I visited a kitchenware retailer whose customers cook Indian food every day. They want a round spice tin for seven everyday spices, with a spoon for each. They expect to sell 60,000 sets a year.

What they need:
- At least 125 mL of each spice. Each spice comes out by itself for refilling and washing.
- The spices stay apart when the full tin is carried upright.
- All seven spoons are stored inside the shut tin, out of the spice.
- The shut tin lives in a drawer with 230 mm clear width and 80 mm clear height. The cook lifts it out with fingertips at its sides.
- The empty set weighs no more than 1.15 kg, because twelve go in a carton.
- People pick the tin up by its lid. It must not drop, even with greasy surfaces and every spice replaced by salt.
- The lid still opens with the fingertips, at no more than 30 N on its edge.
- Any grip fixed to the tin stays tight under a 50 N pull.
- Full tins stand three high in the shop.
- Dust and insects stay out. It need not be watertight.
- It lives with salt, turmeric, sour powders, steam and oily hands, and is washed often.

The price aim is 8 US dollars a set, ex works.

The maker is a kitchenware press shop. It has no annealing furnace, and only one small bench for hand assembly.

---

**What the salt, the drawer and the lid ask**

Salt is the heaviest filling. Seven cups of about 146 mL hold 1.02 L, and at 1.2 kg/L that weighs 12 N. With an empty set of about 1 kg, a full tin weighs 22 N. Without its outer lid it weighs about 20 N, which is what the lid must hold when someone lifts the tin by it. The bottom tin of three carries two full ones, or 44 N.

The lid must therefore hold 20 N when greasy and open below 30 N at the edge when dry. Friction can more than double between those two states, so this is the hardest pair of targets.

**Six cups round one**

Fixed dividers in one pan would be cheaper, but no spice could then come out by itself. Seven loose round cups can. Six equal circles fit exactly round a seventh, so they locate each other without a rack.

The drawer sets the cup's proportions:
- **Deep and narrow:** using the full 80 mm height allows a cup 58 mm high and about 54 mm across for 125 mL. Its blank is about 2.3 times its diameter. Two draws without annealing give about 1.8 × 1.25 = 2.25, so it would need a third draw.
- **Wide and shallow:** cups 70 mm across bring the tin to about 228 mm. That leaves 1 mm a side in the drawer, with no room for fingertips.

I choose 63.5 mm across and 48 mm high. Three cups abreast take 190.5 mm in a 197 mm bore, which leaves 6.5 mm of play. The gaps between the outer cups and the wall are about 25 mm across and admit a finger.

**One tray covers the cups and carries the spoons**

Seven small cup lids would add 420,000 pieces a year, which the price can't bear. They would also leave the spoons loose on top, to be picked off one by one before a cup is opened. A spoon stored in a cup would have to be under 79 mm long, the cup's inside diagonal, and would lie in the spice.

One inner lid does both jobs. It is a tray that lies on all seven rims, and its wall keeps the spoons aboard. It is 197.6 mm across in a 199 mm neck, so it drops in freely. Its lip covers the gap and stands 0.3 mm over the body's rim, so the cups carry the tray and the rim doesn't.

Two ribs stiffen the floor. They are only 0.5 mm high, because each one opens a passage over the cups' rims.

**A lid that springs instead of stretching**

A latch or a gasket adds pieces and places for powder to lodge. A plain slip-on lid is cheaper, but a round skirt is too sensitive to size. At 0.2 mm tight on 203 mm, the two shells share 0.1% of stretch, about 95 MPa each. Over some 6 mm² of section that presses with 2π × 95 × 6 = 3.6 kN, and the lid jams. At 0.2 mm loose it falls off.

So the skirt has three shallow lobes. Each stands 0.8 mm inside the rim's circle. Between them the skirt stands 1.2 mm outside it, so both shells can bend. I estimate that the lobes press with 190 N in all. With friction of 0.15 when greasy, that gives 28 N, less a few newtons with which the sprung skirt pushes itself off: about 24 N. Dry, at 0.4, the pull is about 72 N. Rocking the lid off at one edge takes half.

The lid stops when its rolled edge lands on a bead in the body, 12.6 mm below the rim. Stacking load then goes into the body's wall and not into the spoons. A pressed ring 164 mm across stands highest on the lid, so the next tin's floor rests near the stiff shoulder and not on the flat middle.

**Steel, gauge and presses**

Wet salt rusts tinplate at its cut edges, and sour powders attack aluminium. Everything is 304 stainless steel, polished, with no coating to wear.

The body and both lids are 0.5 mm thick and the cups 0.4 mm. One step thicker, 0.6 and 0.5 mm, would add about 190 g and take the set to 1.19 kg, over the limit.

At a minute each, spinning 60,000 bodies would take 1,000 hours a year, so hard dies pay:
- **Body:** drawn in one stroke from a blank of about 300 mm, a ratio of 1.5. The wall must leave the die straight, so neck, bead and rim are rolled in afterwards, and the rim is sized round.
- **Cup:** two draws from about 130 mm, a ratio of about 2.05, with a generous 6 mm floor radius and no undercut.
- **Inner lid:** drawn and embossed in one stroke, then trimmed and pierced. The ribs are shallow, with sloped flanks.
- **Outer lid:** drawn on a lobed punch and embossed in the same stroke. The edge is then curled in a die that sizes the lobes again.

The body's and outer lid's edges are rolled shut, so fingers meet no raw edge. The other pieces have their edges tumbled or buffed.

**Knob and spoons**

A screwed knob can work loose and holds powder in its thread. This one is cold-headed in 304Cu, the heading grade of 304, with a solid 10 mm tail peened under the tray. A 0.8 mm boss hides the peened head, so the tray stands flat on a table.

The spoons are pressed from 1.2 mm sheet, 116 mm long. A 5 N dig at the tip, 45 mm from the 4.8 mm neck, gives 5 × 45 / (4.8 × 1.2² / 6) = 195 MPa, just under the yield of annealed 304, about 205 MPa. The 5 N is assumed and the margin only 5%, so the neck must be proved on samples, or widened.

Nothing is bought except coil and wire.

**Putting a set together**

1. Wash and dry all pieces.
2. Put the knob through the inner lid and peen its tail. This is the only fastening.
3. Stand the body on the bench, with one cup in the middle and six round it.
4. Lower the inner lid onto the cups and lay the spoons on it.
5. Push on the outer lid and check its grip.

At two minutes a set, 60,000 sets would keep the one bench busy for 2,000 hours a year. Whether these steps fit into that is still to be timed.

**Check against the brief**

- **125 mL each, removable:** met for volume, 146 mL to the brim. The neck is wider than the bore below it, so the cups lift straight out. For the middle cup, coming out by itself isn't shown: the gaps round it are only about 11 mm across, tight for a finger. Unless a trial with full cups succeeds, it needs something to hold it by.
- **Spices stay apart, carried upright:** to be tested. The inner lid isn't clamped and can rise about 1 mm, so fine powder can creep if the tin is laid on its side.
- **Spoons stored inside:** met if they are laid face down, with no more than one resting on its neighbour. That one clears the lid by about 1 mm. A careless heap may hold the lid off, so cooks must try the layout before release; if they don't find it unaided, the tray needs marked places.
- **Drawer, 230 × 80 mm:** met for size, 208 mm over the rolled edge and 70 mm high. That leaves 11 mm a side, which is tight for fingertips, so lifting it out is to be tested.
- **1.15 kg empty:** met, about 1.0 kg.
- **Full tin hangs on a greasy lid:** missed when held by one edge, to be tested for a level lift. The estimate is 24 N against 20 N, but only about 21 N if the lid is 0.2 mm over size. This holds for a level lift. Held by one edge alone, a greasy lid lets go at about 12 N and drops a full tin. Before release the lid needs a bayonet, so that shape and not friction carries the tin; that costs tooling and a turn at each closing.
- **Opens at 30 N:** missed when dry. The estimate is 12 N greasy but 36 N dry, and more on a tighter fit. With friction alone, a weaker grip would drop a greasy tin. Once the bayonet carries the load, the lobes must be eased before release, until a dry lid turns at under 30 N and an unturned one comes off without lifting the tin. That fit is to be worked out and tested, and it may let in more dust. The model still has the friction lid, with neither the bayonet nor the eased lobes.
- **50 N on the grip:** to be tested. The peened head sees only 50 / (π × 10 × 0.6) = 2.7 MPa of shear, but the thin tray floor round it may take a set.
- **Three high:** to be tested, chiefly for sag of the lid onto the spoons.
- **Dust and insects:** to be tested. Between the lobes the skirt clears the rim by up to about 0.6 mm, and the rolled edge on the bead is the second barrier. The joint isn't airtight, so aroma fades slowly.
- **Salt, sour powders and washing:** to be tested on samples. The choice of 304 throughout serves it.
- **8 dollars:** not costed. Thin sheet, one tray in place of seven lids, a single fastening and no bought parts serve it.

design.py (build123d, millimetres) builds the pieces and their assembly, and ends with product, the parts list, where each made piece names the folder of its shop programs. Its other words: bodies: what moves as one, the first standing still; joins: how the copies of a body hold; joints: a tree, each at 0 in the pose drawn; after: joints that move first; loose: taken away before the rest moves; stops: copies that meet at the end of a range; order: each copy with the way it comes from, and how far; show: about six seconds of the product at work; set: formed after fitting; carries: the load of its use; yearly: how many are made in a year; spec: the ratings, loads, sizes and flows of such a product; turn: leaves its place by turning.

FILE: design.py
"""Stainless spice tin: seven cups under an inner lid, seven spoons and a slip-on outer lid."""
from math import acos, asin, degrees, hypot, radians, sin, tan

from build123d import *


MATERIAL = "stainless steel 304"

ROLL_GAP = 0.05  # rolled edges shut on their wall, so that no spice gets in

# Body: a drawn pan; neck, bead and flattened rim are rolled in after the draw, and the rim is sized round, 0 to 0.2 over on its diameter
BODY_T = 0.5
RIM_R, BODY_H, RIM_W, RIM_H = 101.5, 60, 2, 3.5
NECK_R = RIM_R - RIM_W + BODY_T
WALL_R, FOOT_FILLET = 99, 8
BEAD_R, BEAD_FOOT, BEAD_CREST, BEAD_TOP, BEAD_FILLET = 103.5, 41, 46.5, 49.5, 1.5  # the shut lid's rolled edge lands on it
PANEL_R, PANEL_RISE, PANEL_RAMP, PANEL_FILLET = 88, 0.7, 2, 2  # stiffening panel in the floor, on which all cups stand

# Cups: six round one; their straight walls slide past each other and bear on the body's wall below the bead
CUP_T, CUP_D, CUP_H, CUP_FILLET = 0.4, 63.5, 48, 6
CUP_OVER = 0.1  # what trimming leaves on their height
CUP_PITCH, CUPS_ROUND = 64.5, 6
CUP_Z = PANEL_RISE + BODY_T

# Inner lid: a tray with two shallow ribs, which lies on the cups' rims; its lip stands just clear of the body's rim and the outer lid's lobes
TRAY_T, TRAY_PLAY = 0.5, 0.7
TRAY_R = NECK_R - BODY_T - TRAY_PLAY
TRAY_DEPTH, TRAY_FILLET, LIP_R, LIP_FILLET = 11, 1.5, 100.3, 1
RIB_RADII, RIB_W, RIB_H, RIB_FILLET = (51, 74.5), 5, 0.5, 2
BOSS_R, BOSS_H, BOSS_RAMP = 7, 0.8, 2  # under the knob: it sinks the rivet, so that the tray stands flat
TRAY_Z = CUP_Z + CUP_H + CUP_OVER
TRAY_FLOOR = TRAY_Z + TRAY_T

KNOB_D, KNOB_H, KNOB_EDGE, KNOB_CONE, KNOB_FILLET, STEM_D = 24, 7.5, 2.4, 3, 1, 13
TAIL_D, TAIL_PLAY, PEEN_D, PEEN_H, PEEN_FILLET = 10, 0.2, 12, 0.6, 0.4  # a stout solid tail, little worked before it is peened

# Outer lid: its parallel skirt has three shallow lobes, which spring on the rim over the last 9 mm; between them, rim and skirt have room to give.
# The lobes press with 190 N in all and hold 24 N (greasy) to 72 N (dry), or 21 to 61 N if the lid is 0.2 over size; half of that lifts one edge.
LID_T, LID_OVERLAP = 0.5, 12.6
LOBES, LOBE_SPAN, LOBE_GRIP = 3, 48, 0.8  # unsprung, each cuts into the rim's circle over so many degrees, and so deep
LID_H, CROWN_R, CROWN_H, SHOULDER_FILLET, CURL_W, CURL_H = 22.6, 104, 18.8, 9, 2.4, 3
RING_R, RING_W, RING_DEPTH, RING_FILLET = 82, 3.5, 0.6, 3
LOBE_R = RIM_R - LOBE_GRIP

# Spoon, lying face down with the bowl's tip at the origin
SPOON_T = 1.2  # the neck bears a 5 N dig into caked spice
SPOON_L, SPOON_BOX = 116, 25  # length, and the height that holds the whole spoon
SPOON_ROWS = [  # along, height of the back, spread of the flutes, radius across, depth of the flutes
    (-3, -2.6, 12, 14, 0), (4, 5.7, 12, 14, 0), (12, 12.2, 12, 15, 0), (20, 15.7, 12, 16, 0), (28, 16.5, 11, 17, 0),
    (36, 14.8, 8, 18, 0), (44, 11.5, 5, 18, 0), (52, 9.8, 4, 18, 0), (63, 9, 4, 18, 0.1), (75, 8.2, 4.8, 18, 0.2),
    (87, 7.2, 5.6, 18, 0.35), (99, 5.7, 6.4, 17, 0.45), (109, 3.7, 7, 15, 0.5), (119, 0.5, 7.6, 14, 0.5)]
BOWL_OUTLINE = [(0, 0), (2, 5.2), (7, 10), (17, 13), (26, 12), (33, 7.6)]
BOWL_EXIT = (0.75, -0.66)  # the way the outline leaves the bowl for the neck
NECK, SHOULDER = (45, 2.4), (106, 7.2)  # the handle's narrowest and widest places
END_RADIUS, END_FILLET = 12, 3

# The spoons as they lie on the inner lid: x and y of the tip, heading, roll, lift of the tip, lift of the handle's end
SPOON_PLACES = [(-20, 88, -127, 0, 0, 0), (-58, -3, 57, 0, 0, 0), (-5, 61, -65, 0, 0, 0), (-6.5, 62.5, -57, -23, 1.3, 2),
                (-42, -9, -19, 1, 0, 0), (26, -80, 142, 0, 0, 0), (-78, -12, -36, 3.5, 0, 0.1)]

LEAN, LID_X, SHUT_Z = 19.1, 160.4, BODY_H - LID_OVERLAP

# How far a hand lifts the loose pieces; the outer lid is held level LID_HOVER over its seat before it is pushed on
LID_LIFT, LID_HOVER, TRAY_LIFT, CUP_LIFT = 170, 50, 120, 70


def rolled_edge(wide, high, thickness):
    """Section of an edge that is rolled outward and shut. The wall comes up the y axis, with its metal on the left, and ends at the origin."""
    radius, flat = wide / 2, high - wide
    centre = radius - thickness
    left_open = acos((centre - ROLL_GAP) / radius)
    with BuildSketch() as edge:
        with Locations((centre, -flat / 2)):
            SlotOverall(high, wide, rotation=90)
            SlotOverall(high - 2 * thickness, wide - 2 * thickness, rotation=90, mode=Mode.SUBTRACT)
        Polygon((centre, 0), (centre - wide, 0), (centre - wide, -flat - wide * tan(left_open)), (centre, -flat), align=None, mode=Mode.SUBTRACT)
    return edge.sketch


def round_shell(points, fillets, thickness, side, edge=None):
    """Sheet on one side of a filleted line from the axis to the rim, where it may end in a rolled edge."""
    with BuildPart() as shell:
        with BuildSketch(Plane.XZ):
            with BuildLine():
                FilletPolyline(points, radius=fillets)
                offset(amount=thickness, side=side)
            make_face()
            if edge:
                with Locations(points[-1]):
                    add(edge)
        revolve(axis=Axis.Z)
    return shell.part


BODY_FLOOR = [(0, PANEL_RISE), (PANEL_R, PANEL_RISE), (PANEL_R + PANEL_RAMP, 0), (WALL_R, 0)]
BODY_FLOOR_FILLETS = [PANEL_FILLET, PANEL_FILLET, FOOT_FILLET]


def make_body():
    wall = [(WALL_R, BEAD_FOOT), (BEAD_R, BEAD_CREST), (NECK_R, BEAD_TOP), (NECK_R, BODY_H - RIM_W / 2)]
    return round_shell(BODY_FLOOR + wall, BODY_FLOOR_FILLETS + [BEAD_FILLET] * 3, BODY_T, Side.LEFT, rolled_edge(RIM_W, RIM_H, BODY_T))


CUP_LINE = [(0, 0), (CUP_D / 2, 0), (CUP_D / 2, CUP_H)]


def make_cup():
    return round_shell(CUP_LINE, [CUP_FILLET], CUP_T, Side.LEFT)


BOSS = [(BOSS_R, BOSS_H), (BOSS_R + BOSS_RAMP, 0)]
RIBS = [point for r in RIB_RADII for point in ((r - RIB_W / 2, 0), (r, RIB_H), (r + RIB_W / 2, 0))]
TRAY_LINE = [(0, BOSS_H), *BOSS, *RIBS, (TRAY_R, 0), (TRAY_R, TRAY_DEPTH)]
TRAY_FILLETS = [RIB_FILLET] * len(BOSS + RIBS) + [TRAY_FILLET + TRAY_T, LIP_FILLET]


def make_inner_lid():
    with BuildPart() as tray:
        add(round_shell(TRAY_LINE + [(LIP_R, TRAY_DEPTH)], TRAY_FILLETS, TRAY_T, Side.LEFT))
        Hole((TAIL_D + TAIL_PLAY) / 2)
    return tray.part


def knob_head():
    """Head and stem, standing on the stem's shoulder at z = 0."""
    under = KNOB_H - KNOB_EDGE
    with BuildPart() as head:
        with BuildSketch(Plane.XZ) as half:
            Polygon((0, 0), (STEM_D / 2, 0), (STEM_D / 2, under - KNOB_CONE), (KNOB_D / 2, under), (KNOB_D / 2, KNOB_H), (0, KNOB_H), align=None)
            fillet(half.vertices().filter_by(lambda v: v.X > 0 and v.Y > 0), KNOB_FILLET)
        revolve(axis=Axis.Z)
    return head.part


def make_knob():
    bottom = -TRAY_T - PEEN_H
    with BuildPart() as knob:
        add(knob_head())
        with BuildSketch(Plane.XZ) as tail:  # through the inner lid, and peened over under it
            Polygon((0, 0), (0, bottom), (PEEN_D / 2, bottom), (PEEN_D / 2, -TRAY_T), (TAIL_D / 2, -TRAY_T), (TAIL_D / 2, 0), align=None)
            fillet(tail.vertices().group_by(Axis.Y)[0].sort_by(Axis.X)[-1], PEEN_FILLET)
        revolve(axis=Axis.Z)
    return knob.part


LID_TOP = [(0, LID_H - RING_DEPTH), (RING_R - RING_W, LID_H - RING_DEPTH), (RING_R, LID_H), (CROWN_R, CROWN_H)]


def skirt_outline(depth):
    """The skirt in plan, depth under its outside: the lobes are flatter arcs, with rounder ones between them. The first faces +x."""
    pitch, half = 360 // LOBES, LOBE_SPAN / 2
    with BuildSketch() as outline:
        with BuildLine():
            for turn in range(0, 360, pitch):
                start, crest, end, next_start = (Vector(r, 0).rotate(Axis.Z, turn + angle)
                                                 for r, angle in ((RIM_R, -half), (LOBE_R, 0), (RIM_R, half), (RIM_R, pitch - half)))
                lobe = ThreePointArc(start, crest, end)
                TangentArc(end, next_start, tangent=lobe % 1)
        make_face()
        if depth < LID_T:
            offset(amount=LID_T - depth)
    return outline.sketch


def lid_form(depth, foot, ease=0):
    """All that lies between the height foot and a face depth under the lid's outside: a round top on the lobed skirt, which ease widens."""
    top = [(r, z - depth) for r, z in LID_TOP]
    with BuildPart() as form:
        with BuildSketch(Plane.XZ):
            with BuildLine():
                FilletPolyline(top, radius=[RING_FILLET + depth, RING_FILLET - depth])
                Polyline(top[-1], (CROWN_R, foot), (0, foot), top[0])
            make_face()
        revolve(axis=Axis.Z)
        extrude(skirt_outline(depth - ease), 2 * LID_H, both=True, mode=Mode.INTERSECT)
        fillet(form.edges().filter_by_position(Axis.Z, top[-1][1], LID_H - 2 * RING_DEPTH - depth), SHOULDER_FILLET - depth)
    return form.part


def make_outer_lid():
    with BuildPart() as lid:
        add(lid_form(0, CURL_W / 2))
        add(lid_form(LID_T, 0), mode=Mode.SUBTRACT)
        with BuildSketch(Plane.XZ), Locations((LOBE_R + LID_T, CURL_W / 2)):
            add(rolled_edge(CURL_W, CURL_H, LID_T).mirror(Plane.XZ))
        sweep(path=skirt_outline(0).wire())
    return lid.part


def spoon_form(depth, base=-2 * SPOON_BOX):
    """All that lies between base and a face depth under the spoon's back: domed across, with four flutes that fan out along the handle."""
    with BuildPart() as form:
        for i, (x, z, spread, radius, flute) in enumerate(SPOON_ROWS):
            before, after = SPOON_ROWS[max(i - 1, 0)], SPOON_ROWS[min(i + 1, len(SPOON_ROWS) - 1)]
            slope = (after[1] - before[1]) / (after[0] - before[0])
            across = [spread * k / 4 for k in range(-6, 7)]
            points = [(y, z - y * y / (2 * radius) - flute * (k % 2) - depth * hypot(1, slope, y / radius)) for k, y in enumerate(across)]
            with BuildSketch(Plane.YZ.offset(x)):
                with BuildLine():
                    add(Edge.make_spline(points, parameters=list(range(len(points)))))
                    Polyline(points[-1], (across[-1], base), (across[0], base), points[0])
                make_face()
        loft()
    return form.part


def spoon_outline():
    with BuildSketch() as outline:
        with BuildLine():
            handle = Line(NECK, SHOULDER)
            bowl = Spline(BOWL_OUTLINE, tangents=[(0, 1), BOWL_EXIT], tangent_scalars=[1, 1])
            Spline(bowl @ 1, NECK, tangents=[bowl % 1, handle % 0])
            RadiusArc(SHOULDER, (SPOON_L, 0), END_RADIUS)
            mirror(about=Plane.XZ)
        make_face()
        fillet(outline.vertices().filter_by_position(Axis.X, SHOULDER[0], SPOON_L), END_FILLET)
    return outline.sketch


def make_spoon():
    with BuildPart() as spoon:
        extrude(spoon_outline(), SPOON_BOX, both=True)
        add(spoon_form(0), mode=Mode.INTERSECT)
        add(spoon_form(SPOON_T), mode=Mode.SUBTRACT)
    return spoon.part


def lying(x, y, heading, roll, tip, end):
    """The place of a spoon that lies face down on the inner lid."""
    pitch = degrees(asin((tip - end) / SPOON_L))
    return Pos(x, y, TRAY_FLOOR + tip) * Rot(Z=heading) * Rot(Y=pitch) * Rot(X=roll)


CUP_PLACES = [Pos(Z=CUP_Z) * place for place in (Location(), *PolarLocations(CUP_PITCH, CUPS_ROUND))]
CURL_R = LOBE_R + CURL_W / 2
LID_Z = CURL_W / 2 + CURL_R * sin(radians(LEAN))
LEANING = Pos(LID_X, 0, LID_Z) * Rot(Y=LEAN) * Pos(Z=-CURL_W / 2)
RISE, REACH = SHUT_Z + LID_HOVER + CURL_W / 2 - LID_Z, 0.5 / tan(radians(LEAN / 2))
SWING_AT = [LID_X / 2 - REACH * RISE, 0, LID_Z + RISE / 2 - REACH * LID_X]

if __name__ == "__main__":
    cup, spoon = make_cup(), make_spoon()
    assembly = Compound(children=[
        Location((0, 0, 0)) * make_body(),  # Body-1
        *[place * cup for place in CUP_PLACES],  # Cup
        Location((0, 0, TRAY_Z)) * make_inner_lid(),  # Inner lid-1
        Location((0, 0, TRAY_FLOOR + BOSS_H)) * make_knob(),  # Knob-1
        *[lying(*place) * spoon for place in SPOON_PLACES],  # Spoon
        LEANING * make_outer_lid(),  # Outer lid-1
    ])

CUPS = [f"Cup-{n}" for n in range(1, len(CUP_PLACES) + 1)]
SPOONS = [f"Spoon-{n}" for n in range(1, len(SPOON_PLACES) + 1)]
UP = [0, 0, 1]
STEEL = {"material": MATERIAL, "finish": "polished stainless steel"}
product = {
    "name": "Spice tin",
    "yearly": 60000,
    "pieces": {
        "Body": {"folder": "body", **STEEL},
        "Cup": {"folder": "cup", **STEEL},
        "Inner lid": {"folder": "inner_lid", **STEEL},
        "Knob": {"folder": "knob", "set": True, **STEEL},
        "Spoon": {"folder": "spoon", **STEEL},
        "Outer lid": {"folder": "outer_lid", **STEEL},
    },
    "bodies": {"tin": ["Body-1"], "outer lid": ["Outer lid-1"], "inner lid": ["Inner lid-1", "Knob-1", *SPOONS], **{cup: [cup] for cup in CUPS}},
    "joins": [["Knob-1", "Inner lid-1", "stake"], *[[spoon, "Inner lid-1", "rests"] for spoon in SPOONS], ["Spoon-4", "Spoon-3", "rests"]],
    "joints": [
        {"name": "lid", "type": "turn-slide", "on": "tin", "moves": "outer lid", "at": SWING_AT, "axis": UP, "about": [0, 1, 0],
         "range": {"slide": [-LID_HOVER, LID_LIFT], "turn": [-LEAN, 0]}, "after": {"lid.turn": -LEAN}, "loose": True},
        {"name": "lift", "type": "slide", "on": "tin", "moves": "inner lid", "at": [0, 0, TRAY_Z], "axis": UP, "range": [0, TRAY_LIFT],
         "after": {"lid.slide": LID_LIFT}, "loose": True},
        *[{"name": f"cup {n}", "type": "slide", "on": "tin", "moves": cup, "at": [*place.position], "axis": UP, "range": [0, CUP_LIFT],
           "after": {"lid.slide": LID_LIFT, "lift": TRAY_LIFT}, "loose": True} for n, (cup, place) in enumerate(zip(CUPS, CUP_PLACES), 1)]],
    "stops": [{"joint": "lid.slide", "at": -LID_HOVER, "between": ["Outer lid-1", "Body-1"]}],  # the lobes spring over the rim, and the rolled edge lands on the bead
    "order": [
        {"put": ["Body-1"]},
        {"put": CUPS, "from": UP, "travel": CUP_LIFT},
        {"group": "cover", "steps": [{"put": ["Inner lid-1"]}, {"put": ["Knob-1"], "from": UP, "travel": 20}]},
        {"put": ["@cover"], "from": UP, "travel": 30},
        *[{"put": [spoon], "from": UP, "travel": 30} for spoon in SPOONS[:-1]],
        {"put": SPOONS[-1:], "path": [[0, 0, 1], [-8, -12, 0], [0, 0, 30]]},  # its handle slides in under the bowl of its neighbour
        {"put": ["Outer lid-1"], "from": UP, "travel": 80}],
    "show": [{"move": {"lid.slide": LID_LIFT}, "seconds": 0.8}, {"move": {"lift": TRAY_LIFT}, "seconds": 0.8},
             {"move": {"cup 7": CUP_LIFT}, "seconds": 0.8}, {"move": {"cup 7": 0}, "seconds": 0.8}, {"move": {"lift": 0}, "seconds": 0.8},
             {"move": {"lid.turn": -LEAN, "lid.slide": 0}, "seconds": 1}, {"move": {"lid.slide": -LID_HOVER}, "seconds": 1}],
    "carries": [{"on": CUPS, "newtons": 12}],  # seven cups full of salt, the heaviest filling
    "spec": {"grams": 1000, "loads": [{"on": "Knob-1", "newtons": 50, "way": UP}]},  # the rivet's proof load; in use the knob lifts 3 N
}
